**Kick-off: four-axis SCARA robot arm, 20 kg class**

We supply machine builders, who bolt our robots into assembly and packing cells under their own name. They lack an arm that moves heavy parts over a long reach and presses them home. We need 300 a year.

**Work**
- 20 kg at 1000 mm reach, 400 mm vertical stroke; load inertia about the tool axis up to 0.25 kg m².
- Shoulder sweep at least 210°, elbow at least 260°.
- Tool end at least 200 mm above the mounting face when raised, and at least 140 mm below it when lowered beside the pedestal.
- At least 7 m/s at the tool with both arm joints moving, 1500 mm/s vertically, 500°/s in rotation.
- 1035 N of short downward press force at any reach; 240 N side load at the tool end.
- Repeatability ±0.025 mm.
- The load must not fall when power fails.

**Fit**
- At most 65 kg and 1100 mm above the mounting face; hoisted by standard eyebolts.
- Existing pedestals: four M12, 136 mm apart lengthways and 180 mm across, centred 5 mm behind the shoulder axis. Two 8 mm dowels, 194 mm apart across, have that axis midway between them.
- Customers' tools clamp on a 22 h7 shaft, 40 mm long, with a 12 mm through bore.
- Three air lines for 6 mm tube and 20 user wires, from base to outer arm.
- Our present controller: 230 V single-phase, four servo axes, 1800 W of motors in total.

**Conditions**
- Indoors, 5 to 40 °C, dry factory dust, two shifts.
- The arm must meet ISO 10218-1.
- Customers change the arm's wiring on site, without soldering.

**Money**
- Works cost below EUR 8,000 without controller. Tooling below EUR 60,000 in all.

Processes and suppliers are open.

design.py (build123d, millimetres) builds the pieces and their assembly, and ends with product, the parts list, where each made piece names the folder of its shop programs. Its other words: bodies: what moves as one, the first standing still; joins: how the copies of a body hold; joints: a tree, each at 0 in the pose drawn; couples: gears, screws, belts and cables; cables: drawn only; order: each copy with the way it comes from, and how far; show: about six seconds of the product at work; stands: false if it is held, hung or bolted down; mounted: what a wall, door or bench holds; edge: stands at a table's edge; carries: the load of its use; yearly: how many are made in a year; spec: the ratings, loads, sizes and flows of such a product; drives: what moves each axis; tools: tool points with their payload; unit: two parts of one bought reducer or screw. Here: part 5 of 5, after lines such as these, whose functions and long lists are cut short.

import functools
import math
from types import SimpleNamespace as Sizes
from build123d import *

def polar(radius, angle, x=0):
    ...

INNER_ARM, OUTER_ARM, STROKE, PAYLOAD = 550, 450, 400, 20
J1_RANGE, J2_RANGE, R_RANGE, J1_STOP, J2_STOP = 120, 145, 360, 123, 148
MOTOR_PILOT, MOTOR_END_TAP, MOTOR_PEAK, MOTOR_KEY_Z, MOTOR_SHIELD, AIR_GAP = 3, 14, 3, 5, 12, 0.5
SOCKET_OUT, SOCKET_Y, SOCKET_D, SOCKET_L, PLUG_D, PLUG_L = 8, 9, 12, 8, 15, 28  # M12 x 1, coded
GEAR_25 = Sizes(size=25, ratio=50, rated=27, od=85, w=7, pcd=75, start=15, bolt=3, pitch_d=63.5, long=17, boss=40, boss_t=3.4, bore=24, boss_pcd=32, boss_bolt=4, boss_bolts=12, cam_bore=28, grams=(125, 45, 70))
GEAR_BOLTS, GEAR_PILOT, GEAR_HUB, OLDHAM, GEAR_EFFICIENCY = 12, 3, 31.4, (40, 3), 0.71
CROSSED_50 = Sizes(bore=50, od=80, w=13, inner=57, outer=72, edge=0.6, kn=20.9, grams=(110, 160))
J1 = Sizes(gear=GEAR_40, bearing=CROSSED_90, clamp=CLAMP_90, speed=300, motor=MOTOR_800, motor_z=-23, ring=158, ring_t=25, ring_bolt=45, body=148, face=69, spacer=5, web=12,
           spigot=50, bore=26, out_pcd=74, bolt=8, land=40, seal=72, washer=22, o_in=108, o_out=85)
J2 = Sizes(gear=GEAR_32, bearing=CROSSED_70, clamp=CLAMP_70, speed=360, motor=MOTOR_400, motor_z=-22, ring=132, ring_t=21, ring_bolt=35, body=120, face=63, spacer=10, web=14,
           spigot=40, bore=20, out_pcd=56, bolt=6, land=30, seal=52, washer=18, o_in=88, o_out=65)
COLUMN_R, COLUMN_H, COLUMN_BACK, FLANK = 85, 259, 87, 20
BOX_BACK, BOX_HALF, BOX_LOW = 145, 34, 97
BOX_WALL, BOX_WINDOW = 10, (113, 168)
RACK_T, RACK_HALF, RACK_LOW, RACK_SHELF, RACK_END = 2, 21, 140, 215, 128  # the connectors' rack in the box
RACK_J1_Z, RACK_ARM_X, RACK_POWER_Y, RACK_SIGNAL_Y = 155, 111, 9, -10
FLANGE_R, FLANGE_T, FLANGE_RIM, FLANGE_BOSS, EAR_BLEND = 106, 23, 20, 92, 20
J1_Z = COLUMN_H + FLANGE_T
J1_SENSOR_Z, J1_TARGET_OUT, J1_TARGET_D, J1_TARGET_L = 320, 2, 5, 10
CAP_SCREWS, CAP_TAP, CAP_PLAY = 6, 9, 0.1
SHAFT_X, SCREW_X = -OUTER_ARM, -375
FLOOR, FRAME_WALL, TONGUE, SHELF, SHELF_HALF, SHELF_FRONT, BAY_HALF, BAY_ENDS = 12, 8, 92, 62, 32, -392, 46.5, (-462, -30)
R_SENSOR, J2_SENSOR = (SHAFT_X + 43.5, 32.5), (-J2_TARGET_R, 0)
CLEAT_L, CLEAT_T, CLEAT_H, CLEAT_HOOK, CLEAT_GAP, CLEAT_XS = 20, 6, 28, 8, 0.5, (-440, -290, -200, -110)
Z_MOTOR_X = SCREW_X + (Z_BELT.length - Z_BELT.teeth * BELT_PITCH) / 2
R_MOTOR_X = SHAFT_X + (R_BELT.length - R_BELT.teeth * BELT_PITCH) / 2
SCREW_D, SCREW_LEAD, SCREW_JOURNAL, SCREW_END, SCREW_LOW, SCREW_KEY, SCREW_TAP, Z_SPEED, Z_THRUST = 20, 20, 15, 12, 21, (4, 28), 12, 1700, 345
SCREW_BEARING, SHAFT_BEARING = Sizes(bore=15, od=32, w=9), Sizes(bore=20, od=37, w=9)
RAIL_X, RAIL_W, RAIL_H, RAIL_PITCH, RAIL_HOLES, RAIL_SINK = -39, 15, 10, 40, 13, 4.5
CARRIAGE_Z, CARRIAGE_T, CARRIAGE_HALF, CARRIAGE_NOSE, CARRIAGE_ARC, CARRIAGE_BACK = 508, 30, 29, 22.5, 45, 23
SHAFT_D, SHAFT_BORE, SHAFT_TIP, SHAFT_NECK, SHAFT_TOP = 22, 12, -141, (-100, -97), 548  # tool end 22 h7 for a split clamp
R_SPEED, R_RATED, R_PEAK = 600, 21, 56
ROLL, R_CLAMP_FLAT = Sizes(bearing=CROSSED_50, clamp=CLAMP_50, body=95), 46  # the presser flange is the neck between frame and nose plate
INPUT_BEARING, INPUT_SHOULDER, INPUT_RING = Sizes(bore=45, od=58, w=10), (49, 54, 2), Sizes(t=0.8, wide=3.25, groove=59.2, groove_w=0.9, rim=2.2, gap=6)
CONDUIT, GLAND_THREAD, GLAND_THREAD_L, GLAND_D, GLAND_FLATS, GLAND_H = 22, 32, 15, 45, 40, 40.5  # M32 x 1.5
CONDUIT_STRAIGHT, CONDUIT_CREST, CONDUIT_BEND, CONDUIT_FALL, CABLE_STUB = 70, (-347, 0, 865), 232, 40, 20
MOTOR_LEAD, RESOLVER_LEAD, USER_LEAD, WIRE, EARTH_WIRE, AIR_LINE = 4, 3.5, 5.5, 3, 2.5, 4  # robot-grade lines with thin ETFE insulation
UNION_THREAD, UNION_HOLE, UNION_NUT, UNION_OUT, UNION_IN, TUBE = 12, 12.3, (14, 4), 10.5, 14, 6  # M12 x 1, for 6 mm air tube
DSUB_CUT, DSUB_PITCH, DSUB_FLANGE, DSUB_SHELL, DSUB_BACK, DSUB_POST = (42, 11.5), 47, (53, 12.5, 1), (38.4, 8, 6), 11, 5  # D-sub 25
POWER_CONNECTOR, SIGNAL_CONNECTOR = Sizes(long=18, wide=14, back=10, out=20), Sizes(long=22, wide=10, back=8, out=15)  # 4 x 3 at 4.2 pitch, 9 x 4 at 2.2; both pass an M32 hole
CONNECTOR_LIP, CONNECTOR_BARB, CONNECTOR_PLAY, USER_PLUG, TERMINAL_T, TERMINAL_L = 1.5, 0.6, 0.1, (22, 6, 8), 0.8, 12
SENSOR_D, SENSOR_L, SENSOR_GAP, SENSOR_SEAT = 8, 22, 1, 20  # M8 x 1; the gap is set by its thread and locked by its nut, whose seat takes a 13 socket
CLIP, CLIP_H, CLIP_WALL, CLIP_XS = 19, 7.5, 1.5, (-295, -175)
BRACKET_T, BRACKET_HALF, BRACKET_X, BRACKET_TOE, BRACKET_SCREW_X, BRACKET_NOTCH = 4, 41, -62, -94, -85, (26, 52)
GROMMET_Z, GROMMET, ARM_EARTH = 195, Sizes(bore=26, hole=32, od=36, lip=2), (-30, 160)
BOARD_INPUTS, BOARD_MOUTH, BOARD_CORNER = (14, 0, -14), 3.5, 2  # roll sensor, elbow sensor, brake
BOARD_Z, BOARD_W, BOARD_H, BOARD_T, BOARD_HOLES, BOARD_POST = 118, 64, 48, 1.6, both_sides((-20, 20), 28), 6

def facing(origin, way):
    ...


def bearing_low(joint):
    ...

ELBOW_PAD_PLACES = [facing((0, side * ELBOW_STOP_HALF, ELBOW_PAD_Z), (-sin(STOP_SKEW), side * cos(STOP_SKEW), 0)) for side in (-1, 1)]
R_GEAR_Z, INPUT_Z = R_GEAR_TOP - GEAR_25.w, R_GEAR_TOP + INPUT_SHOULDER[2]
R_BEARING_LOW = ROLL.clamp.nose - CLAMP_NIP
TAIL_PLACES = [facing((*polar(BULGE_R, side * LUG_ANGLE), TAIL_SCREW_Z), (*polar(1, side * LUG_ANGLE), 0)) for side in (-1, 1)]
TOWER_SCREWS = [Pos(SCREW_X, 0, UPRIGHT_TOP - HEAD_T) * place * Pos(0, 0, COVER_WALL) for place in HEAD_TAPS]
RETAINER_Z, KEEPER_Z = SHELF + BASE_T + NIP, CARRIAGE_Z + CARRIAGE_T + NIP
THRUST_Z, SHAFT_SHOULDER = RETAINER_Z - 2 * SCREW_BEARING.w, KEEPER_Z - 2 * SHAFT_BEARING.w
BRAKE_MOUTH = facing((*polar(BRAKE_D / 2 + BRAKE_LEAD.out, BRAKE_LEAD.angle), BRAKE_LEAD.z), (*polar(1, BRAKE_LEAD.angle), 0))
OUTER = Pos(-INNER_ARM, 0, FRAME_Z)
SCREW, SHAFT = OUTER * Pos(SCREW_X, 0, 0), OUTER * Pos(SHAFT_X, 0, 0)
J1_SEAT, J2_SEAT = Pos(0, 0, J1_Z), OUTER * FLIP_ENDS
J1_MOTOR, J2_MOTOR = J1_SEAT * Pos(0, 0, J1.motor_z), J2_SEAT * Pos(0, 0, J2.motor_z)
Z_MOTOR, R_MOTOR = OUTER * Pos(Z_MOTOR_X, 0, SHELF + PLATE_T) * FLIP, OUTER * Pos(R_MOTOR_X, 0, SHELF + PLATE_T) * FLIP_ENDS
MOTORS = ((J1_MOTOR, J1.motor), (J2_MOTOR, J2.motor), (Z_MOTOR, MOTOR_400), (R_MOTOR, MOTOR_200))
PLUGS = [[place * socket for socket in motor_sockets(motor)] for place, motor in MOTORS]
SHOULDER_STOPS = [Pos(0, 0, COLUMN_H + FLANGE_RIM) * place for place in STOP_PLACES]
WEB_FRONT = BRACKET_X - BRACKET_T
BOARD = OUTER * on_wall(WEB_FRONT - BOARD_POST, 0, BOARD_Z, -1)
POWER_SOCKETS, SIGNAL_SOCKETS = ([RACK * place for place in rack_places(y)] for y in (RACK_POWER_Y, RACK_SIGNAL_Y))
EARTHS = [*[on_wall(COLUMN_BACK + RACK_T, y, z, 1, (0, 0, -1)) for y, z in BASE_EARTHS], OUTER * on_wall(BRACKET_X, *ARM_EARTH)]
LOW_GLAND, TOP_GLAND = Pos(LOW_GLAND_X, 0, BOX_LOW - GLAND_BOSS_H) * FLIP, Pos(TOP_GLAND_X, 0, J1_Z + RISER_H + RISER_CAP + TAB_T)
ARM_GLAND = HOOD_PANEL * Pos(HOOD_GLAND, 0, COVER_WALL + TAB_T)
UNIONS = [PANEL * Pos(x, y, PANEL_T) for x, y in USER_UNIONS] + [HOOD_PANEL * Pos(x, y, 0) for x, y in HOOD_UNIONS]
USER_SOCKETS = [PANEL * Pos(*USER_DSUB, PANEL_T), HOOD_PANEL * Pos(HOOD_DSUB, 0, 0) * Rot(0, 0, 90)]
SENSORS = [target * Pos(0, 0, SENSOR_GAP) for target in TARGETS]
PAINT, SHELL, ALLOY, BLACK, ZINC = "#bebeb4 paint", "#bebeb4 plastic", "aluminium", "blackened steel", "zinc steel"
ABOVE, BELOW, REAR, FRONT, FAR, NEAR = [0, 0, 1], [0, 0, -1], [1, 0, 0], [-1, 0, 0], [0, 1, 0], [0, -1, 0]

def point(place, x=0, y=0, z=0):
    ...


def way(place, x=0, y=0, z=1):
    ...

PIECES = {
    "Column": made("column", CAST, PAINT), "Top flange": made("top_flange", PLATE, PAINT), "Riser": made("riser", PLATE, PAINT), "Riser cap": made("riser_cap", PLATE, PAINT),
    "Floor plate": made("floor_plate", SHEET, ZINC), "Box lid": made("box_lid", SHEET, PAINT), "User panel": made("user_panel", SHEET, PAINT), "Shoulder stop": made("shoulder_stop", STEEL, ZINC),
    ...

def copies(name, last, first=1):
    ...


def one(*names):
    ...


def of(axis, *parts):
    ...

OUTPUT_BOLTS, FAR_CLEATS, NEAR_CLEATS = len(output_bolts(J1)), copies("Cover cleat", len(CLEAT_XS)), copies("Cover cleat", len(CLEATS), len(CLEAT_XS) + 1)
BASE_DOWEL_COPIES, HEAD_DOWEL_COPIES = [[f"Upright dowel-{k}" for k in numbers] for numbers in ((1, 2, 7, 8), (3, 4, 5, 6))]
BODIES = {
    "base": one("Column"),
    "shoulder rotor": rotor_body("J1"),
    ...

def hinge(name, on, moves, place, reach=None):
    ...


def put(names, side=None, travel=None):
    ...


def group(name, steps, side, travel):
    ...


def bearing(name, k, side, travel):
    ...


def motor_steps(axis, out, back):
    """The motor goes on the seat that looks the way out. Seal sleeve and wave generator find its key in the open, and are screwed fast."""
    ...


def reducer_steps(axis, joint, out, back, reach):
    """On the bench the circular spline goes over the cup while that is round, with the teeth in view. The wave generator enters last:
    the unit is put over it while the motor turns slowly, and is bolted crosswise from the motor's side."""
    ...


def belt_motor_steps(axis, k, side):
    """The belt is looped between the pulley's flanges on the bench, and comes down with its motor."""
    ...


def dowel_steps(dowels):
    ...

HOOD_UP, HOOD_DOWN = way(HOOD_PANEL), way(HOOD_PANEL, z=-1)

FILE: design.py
TOWER_STEPS = [
    put(one("Screw base")), *dowel_steps(BASE_DOWEL_COPIES), bearing("Thrust", 1, ABOVE, 25), bearing("Thrust", 2, ABOVE, 15), put(one("Screw retainer"), ABOVE, 10), put(copies("Retainer screw", 4), ABOVE, 15),
    put(one("Lower buffer"), ABOVE, 10), put(one("Ball screw", "Ball nut"), ABOVE, 85), put(one("Screw lock nut"), BELOW, 60), put(one("Screw key"), REAR, 10),
    *group("carriage", [put(one("Carriage")), bearing("Shaft", 1, ABOVE, 45), bearing("Shaft", 2, ABOVE, 35), put(one("Bearing keeper"), ABOVE, 25), put(copies("Keeper screw", 4), ABOVE, 30)], ABOVE, 100),
    put(copies("Ball nut screw", 4), BELOW, 25),
    *group("head", [put(one("Screw head")), *dowel_steps(HEAD_DOWEL_COPIES), put(["Buffer-2"], BELOW, 10)], ABOVE, 30), bearing("Top", 1, ABOVE, 20), put(one("Circlip"), ABOVE, 10),
    *group("guide", [put(one("Upright")), put(one("Guide rail") + copies("Guide block", 2), NEAR, 20), put(copies("Rail screw", RAIL_HOLES - 3), NEAR, 20),
                     {**put(copies("Rail screw", RAIL_HOLES, RAIL_HOLES - 2), NEAR, 20), "aside": {block: [0, 0, -3 * RAIL_PITCH] for block in copies("Guide block", 2)}}], FAR, 30),
    put(copies("Upright screw", 4), FAR, 20), put(copies("Block screw", 8), NEAR, 60), put(["Upright-2"], NEAR, 20), put(copies("Upright screw", 8, 5), NEAR, 20),
]
ROLL_STEPS = [
    *group("roll output", [put(one("Output sleeve")), bearing("R", 1, ABOVE, 20), put(one("Spline nut"), ABOVE, 80), put(one("Wiper"), BELOW, 10),
                           *group("roll flange", [put(one("R output flange")), put(copies("Spline nut dowel", 2), BELOW, 15)], ABOVE, 15),
                           put(copies("Spline nut screw", 6), ABOVE, 55), put(one("R flexspline"), ABOVE, 40), put(copies("R cup screw", GEAR_25.boss_bolts), ABOVE, 45)], BELOW, 60),
    put(one("R clamp ring"), BELOW, 80), put(copies("R clamp screw", ROLL.clamp.count), BELOW, 20), put(one("R circular spline"), ABOVE, 80),
    *group("roll input", [put(one("Roll lid")), put(one("Roll lid O-ring"), BELOW, 10), bearing("Input", 1, ABOVE, 15), put(one("Input retaining ring"), ABOVE, 10), put(one("Roll hub"), BELOW, 20),
                          put(one("Roll pulley"), ABOVE, 10), put(one("R wave generator"), BELOW, 10), put(copies("Roll pulley screw", 4), ABOVE, 35)], ABOVE, 80),
    put(copies("R reducer screw", GEAR_BOLTS), ABOVE, 80), put(one("R lip seal"), ABOVE, 55), put(copies("Grease plug", 2), ABOVE, 65),
]
BRACKET_STEPS = [
    put(one("Harness bracket")), put(copies("Standoff", 4), FRONT, 12), *group("board", [put(one("Sensor board")), put(copies("Input terminal", 3) + one("Control terminal"), FRONT, 10)], FRONT, 10), put(copies("Board screw", 4), FRONT, 10), put(one("Grommet"), FRONT, 10),
    put(["Earth terminal-3"], REAR, 10), put(["Earth washer-3"], REAR, 10), put(["Earth screw-3"], REAR, 15),
    put(copies("Air union", 6, 4), HOOD_UP, 20), put(copies("Union nut", 6, 4), HOOD_DOWN, 15), put(["User socket-2", "User plug-2"], HOOD_UP, 25), put(copies("Jack post", 4, 3), HOOD_UP, 10),
    put(one("Gland washer"), HOOD_UP, 10), put(["Tie tab-2"], HOOD_UP, 10), put(["Gland-3"], HOOD_UP, 45), put(one("Gland nut"), HOOD_DOWN, 10),
]
OUTER_STEPS = [
    put(one("Outer arm frame")), put(copies("Origin sensor", 3, 2), ABOVE, 100), put(copies("Sensor nut", 3, 2), ABOVE, 90),
    put(one("J2 lip seal"), BELOW, 25), *motor_steps("J2", BELOW, ABOVE), *reducer_steps("J2", J2, BELOW, ABOVE, 180), *ROLL_STEPS,
    put(copies("Screw base dowel", 2), ABOVE, 40), put(copies("Cable clip", 2), ABOVE, 90), *belt_motor_steps("R", 2, FRONT), *belt_motor_steps("Z", 1, REAR),
    *group("tower", TOWER_STEPS, ABOVE, 90), put(copies("Screw base bolt", 4), ABOVE, 45),
    put(one("Screw pulley"), BELOW, 65), put(one("Z brake hub"), BELOW, 45), put(one("Hub washer"), BELOW, 30), put(one("Hub screw"), BELOW, 40),
    *group("brake", [put(one("Z brake", "Z brake disc")), put(one("Brake plate"), BELOW, 10), put(copies("Brake screw", 3), BELOW, 15)], BELOW, 45), put(copies("Brake plate screw", 4), BELOW, 15),
    put(one("Spline shaft"), BELOW, 630), put(one("Shaft lock nut"), ABOVE, 15),
    *group("nose", [put(one("Nose plate")), put(one("R target"), ABOVE, 12)], BELOW, 150), put(copies("Nose screw", 3), BELOW, 15),
    *group("collar", [put(one("Shaft collar")), put(one("Buffer"), ABOVE, 10)], BELOW, 70), put(["Collar screw-1"], NEAR, 10), put(["Collar screw-2"], FAR, 10),
    put(copies("Power plug", 4, 3) + copies("Resolver plug", 4, 3), ABOVE, 15),
    *group("bracket", BRACKET_STEPS, ABOVE, 120), put(copies("Bracket screw", 2), ABOVE, 25), put(one("Hood stay"), ABOVE, 20), put(copies("Stay screw", 2), ABOVE, 15),
]
RACK_STEPS = [
    put(one("Connector rack")), put(one("Motor line socket", "Signal socket"), FRONT, 15), put(["Motor line socket-2", "Signal socket-2"], BELOW, 15),
]


def cover_steps(name, cleats, side):
    return [{"group": name, "steps": [put(one(name)), put(cleats, [0, -side, 0], 10)]}, {"put": [f"@{name}"], "path": [[0, 0, CLEAT_HOOK + 1], [0, side * 90, 0]]}]


# Screws into metal go in with medium threadlocker, those through ABS dry; the seal sleeves' keyways and the housings' faces on their circular splines get sealing compound.
# Each bearing's rings are measured. Its presser flange's nose is ground to nip the outer ring by 0.05, and the spacer to nip the inner by 0.02; the roll's output flange
# is ground for a nip of 0.01, so that half of its screws' preload grips the spline nut. The roll's lip seal goes on over a thimble, and the wiper on the nut's grooved arbor.
# The shoulder's ring bolts are driven through the column's open foot, with a bit 300 long that passes beside the motor.
# The frame's two sensors are set on a depth gauge and locked while the trough is empty. The brake's lead is fed up through the bore, and its root follows in the notch.
# Service: covers and hoods come off round the conduit, and bare the elbow, lift and roll motors, the roll's grease plugs, the board and two sensors. The brake, the screw's pulley and
# the lift's belt leave from below, behind the nose plate; the roll's belt once the shaft is lowered from the carriage. A joint parts at its ring bolts, and its motor is changed with
# the wave generator bare. The harness unplugs at both ends, and every plug passes the glands' threaded holes.
ORDER = [
    *group("column", [put(one("Column")), put(one("Column dowel"), ABOVE, 15),
                      *group("flange", [put(one("Top flange")), put(one("J1 lip seal"), ABOVE, 25), *motor_steps("J1", ABOVE, BELOW)], ABOVE, 160), put(copies("Flange bolt", 6), ABOVE, 40),
                      *reducer_steps("J1", J1, ABOVE, BELOW, J1_Z + J1.ring_bolt), put(one("Floor plate"), BELOW, 10), put(copies("Floor screw", 4), BELOW, 15)], None, None),
    *group("riser", [put(one("Riser")), put(one("Origin sensor"), REAR, 60), put(one("Sensor nut"), REAR, 45)], ABOVE, 60), put(one("Riser cap"), ABOVE, 10), put(copies("Riser bolt", 4), ABOVE, 90),
    *[step for k, place in enumerate(SHOULDER_STOPS, 1) for step in group(f"stop {k}", [put([f"Shoulder stop-{k}"]), put([f"Shoulder pad-{k}"], way(place, 1, 0, 0), 10)], ABOVE, 40)],
    put(copies("Shoulder stop bolt", 4), ABOVE, 40),
    *group("inner arm", [put(one("Inner arm")), put(one("Core plug", "Elbow stop", "J2 target"), ABOVE, 15), put(copies("Elbow stop bolt", 2), ABOVE, 35),
                         *[put([f"Elbow pad-{k}"], way(place), 10) for k, place in enumerate(ELBOW_PAD_PLACES, 1)], put(one("J1 target"), REAR, 15)], ABOVE, 60),
    put(copies("J1 output washer", OUTPUT_BOLTS), ABOVE, 20), put(copies("J1 output bolt", OUTPUT_BOLTS), ABOVE, 40),
    *group("shoulder cap", [put(one("Shoulder cap")), put(one("Shoulder cap O-ring"), BELOW, 10)], ABOVE, 15), put(copies("Shoulder cap screw", CAP_SCREWS), ABOVE, 20),
    *group("outer arm", OUTER_STEPS, ABOVE, 70), put(copies("J2 output washer", OUTPUT_BOLTS), BELOW, 35), put(copies("J2 output bolt", OUTPUT_BOLTS), BELOW, 55),
    *group("elbow cap", [put(one("Elbow cap")), put(one("Elbow cap O-ring"), ABOVE, 10)], BELOW, 15), put(copies("Elbow cap screw", CAP_SCREWS), BELOW, 15),
    *group("rack", RACK_STEPS, REAR, 70), put(copies("Rack screw", 2), REAR, 70), put(copies("Earth terminal", 2), REAR, 65), put(copies("Earth washer", 2), REAR, 65), put(copies("Earth screw", 2), REAR, 70),
    put(one("Motor line plug", "Signal plug"), REAR, 55), put(["Motor line plug-2", "Signal plug-2"], ABOVE, 10),
    *group("panel", [put(one("User panel")), put(copies("Air union", 3) + one("User socket", "User plug"), REAR, 25), put(copies("Union nut", 3), FRONT, 15), put(copies("Jack post", 2), REAR, 10)], REAR, 70),
    put(copies("Panel screw", 4), REAR, 15), put(one("Gland"), BELOW, 20), put(one("Tie tab"), ABOVE, 10), put(["Gland-2"], ABOVE, 45), put(one("Box lid"), REAR, 10), put(copies("Lid screw", 8), REAR, 12),
    put(one("Hood"), ABOVE, 130), put(one("Hood end"), ABOVE, 130), put(copies("Hood washer", 5), HOOD_UP, 10), put(copies("Hood screw", 5), HOOD_UP, 12),
    *cover_steps("Far cover", FAR_CLEATS, 1), *cover_steps("Near cover", NEAR_CLEATS, -1),
    *[put([f"Cover {part}-{k}"], way(place), 15) for part in ("washer", "screw") for k, place in enumerate(TOWER_SCREWS + TAIL_PLACES, 1)],
]


def cable(d, finish, *stations):
    return {"d": d, "finish": finish, "through": list(stations)}


def base(xyz, heading):
    return ["base", list(xyz), list(heading)]


def arm(xyz, heading):
    return ["outer arm", point(OUTER, *xyz), list(heading)]


def mouth(body, place, z, sense=1, x=0, y=0):
    return [body, point(place, x, y, z), way(place, z=sense)]


def into_plug(body, place):
    return mouth(body, place, PLUG_L, -1)


def in_gland(body, place, sense, line):
    return mouth(body, place, -GLAND_THREAD_L, sense, *line)


def up_the_box(start, z, y, line):
    """From the user panel round into the column, back through the window under the rack, and up the junction box behind its shelf."""
    _, (x0, y0, z0), _ = start
    r, x = (z - z0) / 2, (RACK_END + BOX_BACK) / 2
    return [start, base((x0 - r, (y0 + y) / 2, z0 + r), (0, (y - y0) / (2 * r), 1)), base((x0, y, z), REAR), base((x - 30, y, z), REAR), base((x, y, z + 30), ABOVE),
            base((x, y, RACK_SHELF + 20), ABOVE), in_gland("base", TOP_GLAND, 1, line)]


def up_to_conduit(socket, connector, x, y, line):
    return [mouth("base", socket, connector.out, 1, x, y), in_gland("base", TOP_GLAND, 1, line)]


def from_robot_cable(x, y):
    return mouth("base", LOW_GLAND, -GLAND_THREAD_L, -1, x, -y)


def to_j1_motor(socket, connector, plug):
    """Out of the rack's foot, and down beside the motor to its plug."""
    x, y, z = point(plug, z=PLUG_L)
    side, bend = math.copysign(1, y), 15
    return [mouth("base", socket, -connector.back, -1), base((x + bend - 1, y + side * bend, RACK_J1_Z), (-0.3, side, -0.1)), base((x, y + 2 * side * bend, z), BELOW),
            base((x, y + side * bend, z - bend), (0, -side, 0)), into_plug("base", plug)]


def under_the_hood(line, end):
    """From the gland round to a fitting beside it."""
    start = in_gland("outer arm", ARM_GLAND, -1, line)
    a, b, down = Vector(start[1]), Vector(end[1]), Vector(HOOD_DOWN)
    drop = (b - a).dot(down)
    a, across = a + down * drop, b - a - down * drop
    return [start, ["outer arm", list(a), HOOD_DOWN], ["outer arm", list((a + b) / 2 + down * across.length / 2), list(across.normalized())], end]


def to_board(y):
    x = WEB_FRONT - BOARD_POST - BOARD_T - BOARD_MOUTH
    return [arm((BRACKET_SCREW_X, y, SHELF), ABOVE), arm((x, y, BOARD_Z - BOARD_H / 2 + BOARD_MOUTH), ABOVE)]


def along_the_floor(y):
    """Through both clips, which keep it down from belts and pulleys."""
    clips = [arm((x + end * CLIP / 2, math.copysign(WIRE / 2 + 0.1, y), FLOOR + 6), REAR) for x in CLIP_XS for end in (-1, 1)]
    return [*clips, arm((WEB_FRONT - 40, y, FLOOR + 6), REAR), *to_board(y)]


def arm_leads(k):
    """Motor k's power and resolver leads: size, colour, plug, the plug's side, the lead's place in the conduit, and its connector in the base."""
    ys = [point(plug)[1] for plug in PLUGS[k]]
    lines = [polar(LINE_R, math.copysign((k + 1) * LINE_STEP, y)) for y in ys]
    return zip((MOTOR_LEAD, RESOLVER_LEAD), (POWER, SIGNAL), PLUGS[k], ys, lines, ((POWER_SOCKETS[1], POWER_CONNECTOR), (SIGNAL_SOCKETS[1], SIGNAL_CONNECTOR)))


def to_arm_motor(k, y):
    """The elbow's leads drop straight to it; the others pass the grommet."""
    if k == 1:
        return []
    z, over = (GROMMET_Z + 5, (Z_MOTOR_X + 68, y, GROMMET_Z + 29)) if k == 2 else (GROMMET_Z - 1, (R_MOTOR_X - 14, y, GROMMET_Z - 5))
    return [arm((BRACKET_X + GROMMET.lip, y / 2, z), FRONT), arm((WEB_FRONT - GROMMET.lip, y / 2, z), FRONT), arm(over, FRONT)]


POWER, SIGNAL, AIR, EARTH = "orange rubber", "grey rubber", "blue plastic", "green plastic"
# Twelve lines lie in the conduit's bore of 19, each at its own size from end to end, and fill 49 % of it: nine in a ring round the user's, the control and the earth wire
LINE_R, LINE_STEP, USER_LINE, CONTROL_LINE, EARTH_LINE = 7.2, 40, (1.8, 0), (-2.4, 1.6), (-2.4, -1.6)
AIR_LINES = [polar(LINE_R, k * LINE_STEP) for k in (-1, 0, 1)]
USER_BACK = -DSUB_BACK - USER_PLUG[2]

# Electrics. The controller, in its own cabinet on 200 to 230 V single-phase, holds the mains fuse, the four amplifiers, the resolver inputs with their
# batteries, and the two-channel stop circuit: a stop button or an open guard brakes the axes, then drops the contactors and the brake output. The dropped
# contactors short the motors through braking resistors, and the controller slows each axis before its limit; the stops are for an overrun at jogging speed.
#   Motor rails, 200 V three-phase from the amplifiers. Each motor's line has three phases and an earth core, unbroken from the controller's earth bar to its plug:
#     J1 4.8 A, 14.4 A peak, 4 x 1.25 mm2: robot cable, power connector in the rack's foot (4 of its 12 poles), J1 power lead
#     J2 and Z 2.6 A, 7.8 A peak; R 1.6 A, 4.8 A peak, each 4 x 0.5 mm2: robot cable, power connector on the rack's shelf (3 x 4 poles), conduit, power plugs
#   Resolvers, 7 V 10 kHz, 50 mA, three twisted pairs of 0.08 mm2 in a shield each: J1 from the foot's signal connector, the others from the shelf's through the conduit
#   The four motors' thermal protectors, in series, on a fourth pair of each resolver lead
#   Control lead, 6 x 0.14 mm2, from the shelf's signal connector through the conduit to the sensor board:
#     the brake output, 24 V 0.42 A, fused, through the stop circuit; the sensor rail, 24 V 0.1 A; the origin inputs of J2 and R. J1's sensor shares J1's signal connector
#   Earth bond: the robot cable's core to a stud through the rack into the column; from a second stud on the rack through the conduit to the bracket's.
#     The inner arm holds no wire
#   User lines, 20 wires of 0.2 mm2 and three 4 mm air tubes: from the column's panel to the hood's
CABLES = [
    # The conduit arches free between its swivel glands; its crest only swings with the inner arm and is not tied to it
    cable(CONDUIT, SHELL, mouth("base", TOP_GLAND, -GLAND_THREAD_L), mouth("base", TOP_GLAND, GLAND_H + CABLE_STUB), ["inner arm", list(CONDUIT_CREST), FRONT],
          mouth("inner arm", Pos(CONDUIT_CREST) * Pos(0, 0, -CONDUIT_BEND) * Rot(0, -CONDUIT_FALL, 0) * facing((0, 0, CONDUIT_BEND), FRONT), 0),
          mouth("outer arm", ARM_GLAND, CONDUIT_STRAIGHT, -1), mouth("outer arm", ARM_GLAND, -GLAND_THREAD_L, -1)),  # conduit
    cable(CONDUIT, SHELL, mouth("base", LOW_GLAND, GLAND_H + CABLE_STUB, -1), mouth("base", LOW_GLAND, -GLAND_THREAD_L, -1)),  # robot cable; it runs on for 3.5 m to the controller
    *[cable(d, finish, from_robot_cable(-4.5, y), mouth("base", socket, connector.out, -1))
      for d, finish, y, socket, connector in ((MOTOR_LEAD + 2, POWER, 4, POWER_SOCKETS[0], POWER_CONNECTOR), (RESOLVER_LEAD + 1, SIGNAL, -4, SIGNAL_SOCKETS[0], SIGNAL_CONNECTOR))],  # its lines for J1
    *[cable(2 * MOTOR_LEAD + 1, finish, from_robot_cable(3.5, y), base((RACK_END - 4, y, RACK_J1_Z), ABOVE), mouth("base", socket, -connector.back))
      for finish, y, socket, connector in ((POWER, 4.6, POWER_SOCKETS[1], POWER_CONNECTOR), (SIGNAL, -4.6, SIGNAL_SOCKETS[1], SIGNAL_CONNECTOR))],  # its lines for the arm
    cable(EARTH_WIRE, EARTH, from_robot_cable(-8.5, 0), base((COLUMN_BACK + 16, -1.5, RACK_J1_Z), (-0.3, 0, 1)), base(point(EARTHS[0], TERMINAL_L, 0, 2), ABOVE)),  # its earth core
    cable(EARTH_WIRE, EARTH, base(point(EARTHS[1], TERMINAL_L, 0, 2), BELOW), base(point(EARTHS[1], TERMINAL_L + 10, 0, 12), REAR), base((RACK_END + 8, 0, RACK_SHELF - 10), ABOVE),
          base((RACK_END + 8, 0, RACK_SHELF + 20), ABOVE), in_gland("base", TOP_GLAND, 1, EARTH_LINE)),  # earth, up to the conduit
    cable(MOTOR_LEAD + 2, POWER, *to_j1_motor(POWER_SOCKETS[0], POWER_CONNECTOR, PLUGS[0][0])), cable(RESOLVER_LEAD, SIGNAL, *to_j1_motor(SIGNAL_SOCKETS[0], SIGNAL_CONNECTOR, PLUGS[0][1])),  # J1 leads
    cable(WIRE, SIGNAL, mouth("base", SENSORS[0], SENSOR_L), base((RACK_END + 4, -12, J1_SENSOR_Z - 20), BELOW), base((RACK_END + 4, -21, RACK_SHELF + 20), BELOW), base((RACK_END + 4, -21, RACK_J1_Z), BELOW),
          base((RACK_ARM_X, RACK_SIGNAL_Y, RACK_LOW - 6), FRONT), base((COLUMN_BACK - 10, RACK_SIGNAL_Y, RACK_LOW - 6), FRONT), base((COLUMN_BACK - 24, RACK_SIGNAL_Y, RACK_LOW + 8), ABOVE),
          mouth("base", SIGNAL_SOCKETS[0], -SIGNAL_CONNECTOR.back, 1, 7)),  # J1 sensor
    *[cable(d, finish, *up_to_conduit(socket, connector, 5 * (2 - k), 0, line)) for k in (1, 2, 3) for d, finish, _, _, line, (socket, connector) in arm_leads(k)],  # J2, Z and R leads, up to the conduit
    cable(WIRE, SIGNAL, *up_to_conduit(SIGNAL_SOCKETS[1], SIGNAL_CONNECTOR, -9, 0, CONTROL_LINE)),  # control lead, likewise
    *[cable(AIR_LINE, AIR, *up_the_box(mouth("base", UNIONS[k], -UNION_IN, -1), BOX_WINDOW[0] + 6 + 4.5 * k, -17 + 4.5 * k, AIR_LINES[k])) for k in range(3)],
    cable(USER_LEAD, SIGNAL, *up_the_box(mouth("base", USER_SOCKETS[0], USER_BACK, -1), BOX_WINDOW[0] + 8, 16, USER_LINE)),
    *[cable(d, finish, in_gland("outer arm", ARM_GLAND, -1, line), *to_arm_motor(k, y), into_plug("outer arm", plug)) for k in (1, 2, 3) for d, finish, plug, y, line, _ in arm_leads(k)],  # down to the motors
    cable(WIRE, SIGNAL, in_gland("outer arm", ARM_GLAND, -1, CONTROL_LINE), arm((BRACKET_X + GROMMET.lip, 0, GROMMET_Z - 7), FRONT), arm((WEB_FRONT - GROMMET.lip, 0, GROMMET_Z - 7), FRONT),
          arm((WEB_FRONT - 14, 0, GROMMET_Z - 19), BELOW), ["outer arm", point(BOARD, BOARD_H / 2 - BOARD_MOUTH, 0, BOARD_T + BOARD_MOUTH), BELOW]),  # control lead, down to the board
    cable(EARTH_WIRE, EARTH, in_gland("outer arm", ARM_GLAND, -1, EARTH_LINE), ["outer arm", point(EARTHS[2], TERMINAL_L, 0, 2), BELOW]),  # earth, down to the bracket
    *[cable(AIR_LINE, AIR, *under_the_hood(AIR_LINES[k], mouth("outer arm", UNIONS[3 + k], -UNION_IN))) for k in range(3)],
    cable(USER_LEAD, SIGNAL, *under_the_hood(USER_LINE, mouth("outer arm", USER_SOCKETS[1], USER_BACK))),
    cable(WIRE, SIGNAL, mouth("outer arm", SENSORS[2], SENSOR_L), arm((R_SENSOR[0] + 11, SHELF_HALF - 2, SENSOR_L + 10), REAR), arm((SCREW_X + 8, SHELF_HALF - 2, SENSOR_L + 6), (1, 0, -0.2)),
          *along_the_floor(BOARD_INPUTS[0])),  # R sensor
    cable(WIRE, SIGNAL, mouth("outer arm", SENSORS[1], SENSOR_L), *to_board(BOARD_INPUTS[1])),  # J2 sensor
    cable(WIRE, "black rubber", mouth("outer arm", SCREW * BRAKE_MOUTH, 0), *along_the_floor(BOARD_INPUTS[2])),  # brake
]

product = {
    "name": "Four-axis SCARA robot",
    "yearly": 300,
    "pieces": PIECES,
    "bodies": BODIES,
    # Glue is cyanoacrylate on the buffers, solvent cement on the cleats, solder under the board's terminals and their own tape on the clips. Seals and wiper are sold oversize and drawn at their seats' size
    "joins": [["Column dowel-1", "Column-1", "press"], *[[dowel, "Outer arm frame-1", "press"] for dowel in copies("Screw base dowel", 2)],
              *[[piece, f"{axis} output flange-1", "press"] for axis in ("J1", "J2") for piece in copies(f"{axis} dowel", 2) + of(axis, "spacer")],
              *[[dowel, "Screw base-1", "press"] for dowel in BASE_DOWEL_COPIES], *[[dowel, "Screw head-1", "press"] for dowel in HEAD_DOWEL_COPIES],
              ["J1 lip seal-1", "Top flange-1", "press"], ["J2 lip seal-1", "Outer arm frame-1", "press"], ["R lip seal-1", "Roll hub-1", "press"], ["Wiper-1", "Output sleeve-1", "press"],
              *[[dowel, "R output flange-1", "press"] for dowel in copies("Spline nut dowel", 2)], ["Core plug-1", "Inner arm-1", "press"],
              ["Input bearing outer ring-1", "Roll lid-1", "press"], ["J1 target-1", "Inner arm-1", "press"], ["R target-1", "Nose plate-1", "press"],
              ["Lower buffer-1", "Screw retainer-1", "glue"], ["Buffer-1", "Shaft collar-1", "glue"], ["Buffer-2", "Screw head-1", "glue"],
              *[[cleat, "Far cover-1", "glue"] for cleat in FAR_CLEATS], *[[cleat, "Near cover-1", "glue"] for cleat in NEAR_CLEATS],
              *[[socket, "Connector rack-1", "snap"] for socket in copies("Motor line socket", 2) + copies("Signal socket", 2)],
              *[[terminal, "Sensor board-1", "glue"] for terminal in copies("Input terminal", 3) + one("Control terminal")],
              *[[clip, "Outer arm frame-1", "glue"] for clip in copies("Cable clip", 2)]],
    "joints": [  # the ranges are the controller's; pads lie 3 degrees beyond shoulder and elbow, buffers 2 mm beyond the lift
        hinge("shoulder", "base", "inner arm", J1_SEAT * Pos(0, 0, bearing_low(J1) + J1.bearing.w / 2), J1_RANGE),
        hinge("elbow", "inner arm", "outer arm", J2_SEAT * Pos(0, 0, bearing_low(J2) + J2.bearing.w / 2), J2_RANGE),
        {"name": "lift", "type": "slide", "on": "outer arm", "moves": "carriage", "at": point(SHAFT, z=CARRIAGE_Z), "axis": ABOVE, "range": [-STROKE, 0]},
        hinge("roll", "carriage", "tool shaft", SHAFT * Pos(0, 0, KEEPER_Z - SHAFT_BEARING.w), R_RANGE),
        hinge("shoulder rotor", "base", "shoulder rotor", J1_MOTOR), hinge("elbow rotor", "outer arm", "elbow rotor", J2_MOTOR),
        hinge("ball screw", "outer arm", "ball screw", SCREW * Pos(0, 0, THRUST_Z + SCREW_BEARING.w)), hinge("lift rotor", "outer arm", "lift rotor", Z_MOTOR),
        hinge("sleeve", "outer arm", "sleeve", SHAFT * Pos(0, 0, R_BEARING_LOW + CROSSED_50.w / 2)), hinge("roll input", "outer arm", "roll input", SHAFT * Pos(0, 0, INPUT_Z + INPUT_BEARING.w / 2)), hinge("roll rotor", "outer arm", "roll rotor", R_MOTOR),
    ],

    "couples": [
        {"follows": "shoulder rotor", "drive": "shoulder", "ratio": -J1.gear.ratio, "between": of("J1", "wave generator", "flexspline"), "unit": True},
        {"follows": "elbow rotor", "drive": "elbow", "ratio": J2.gear.ratio, "between": of("J2", "wave generator", "flexspline"), "unit": True},
        {"follows": "ball screw", "drive": "lift", "ratio": -360 / SCREW_LEAD, "between": one("Ball screw", "Ball nut"), "unit": True},
        {"follows": "lift rotor", "drive": "ball screw", "between": one("Z motor pulley", "Screw pulley"), "belt": "Z belt-1"},
        {"follows": "sleeve", "drive": "roll", "ratio": 1, "between": one("Spline nut", "Spline shaft"), "unit": True},  # no gearing: the nut turns the shaft that slides in it
        {"follows": "roll input", "drive": "sleeve", "ratio": -GEAR_25.ratio, "between": of("R", "wave generator", "flexspline"), "unit": True},
        {"follows": "roll rotor", "drive": "roll input", "between": one("R motor pulley", "Roll pulley"), "belt": "R belt-1"},
    ],
    "drives": [
        *[{"joint": name, "by": of(axis, "stator", "rotor"), "rated": round(joint.motor.torque * joint.gear.ratio * GEAR_EFFICIENCY), "peak": round(MOTOR_PEAK * joint.motor.torque * joint.gear.ratio * GEAR_EFFICIENCY), "speed": joint.speed}
          for name, axis, joint in (("shoulder", "J1", J1), ("elbow", "J2", J2))],
        {"joint": "lift", "by": of("Z", "stator", "rotor"), "rated": Z_THRUST, "peak": MOTOR_PEAK * Z_THRUST, "speed": Z_SPEED, "brake": True},
        {"joint": "roll", "by": of("R", "stator", "rotor"), "rated": R_RATED, "peak": R_PEAK, "speed": R_SPEED},  # the controller holds the peak under the reducer's 69
    ],
    "tools": [{"on": "Spline shaft-1", "at": point(SHAFT, z=SHAFT_TIP), "payload_kg": PAYLOAD}],
    "cables": CABLES,
    "order": ORDER,
    "show": [{"move": {"shoulder": 50, "elbow": -110, "roll": 60}, "seconds": 1.2}, {"move": {"lift": -220}, "seconds": 0.5}, {"move": {"lift": 0}, "seconds": 0.5},
             {"move": {"shoulder": -70, "elbow": 100, "roll": -300}, "seconds": 1.6}, {"move": {"lift": -STROKE}, "seconds": 0.6}, {"move": {"lift": 0}, "seconds": 0.6},
             {"move": {"shoulder": 0, "elbow": 0, "roll": 0}, "seconds": 1.2}],
    "stands": False,
    "mounted": one("Column"),
    "edge": [-1, 0, FLANGE_R + 20],  # it is bolted on a pedestal, with the shaft passing below the foot all round it
    "carries": [{"on": one("Spline shaft"), "newtons": round(9.81 * PAYLOAD)}],
    "spec": {"grams": 58000, "size": [1205, None, 956], "volts": 230, "watts": sum(motor.watts for _, motor in MOTORS),
             "loads": [{"on": "Spline shaft-1", "newtons": MOTOR_PEAK * Z_THRUST, "way": ABOVE, "at": point(SHAFT, z=SHAFT_TIP)},  # pressing down at peak thrust
                       {"on": "Spline shaft-1", "newtons": 12 * PAYLOAD, "way": FAR, "at": point(SHAFT, z=SHAFT_TIP)}]},  # the payload, swung at 12 m/s2
}
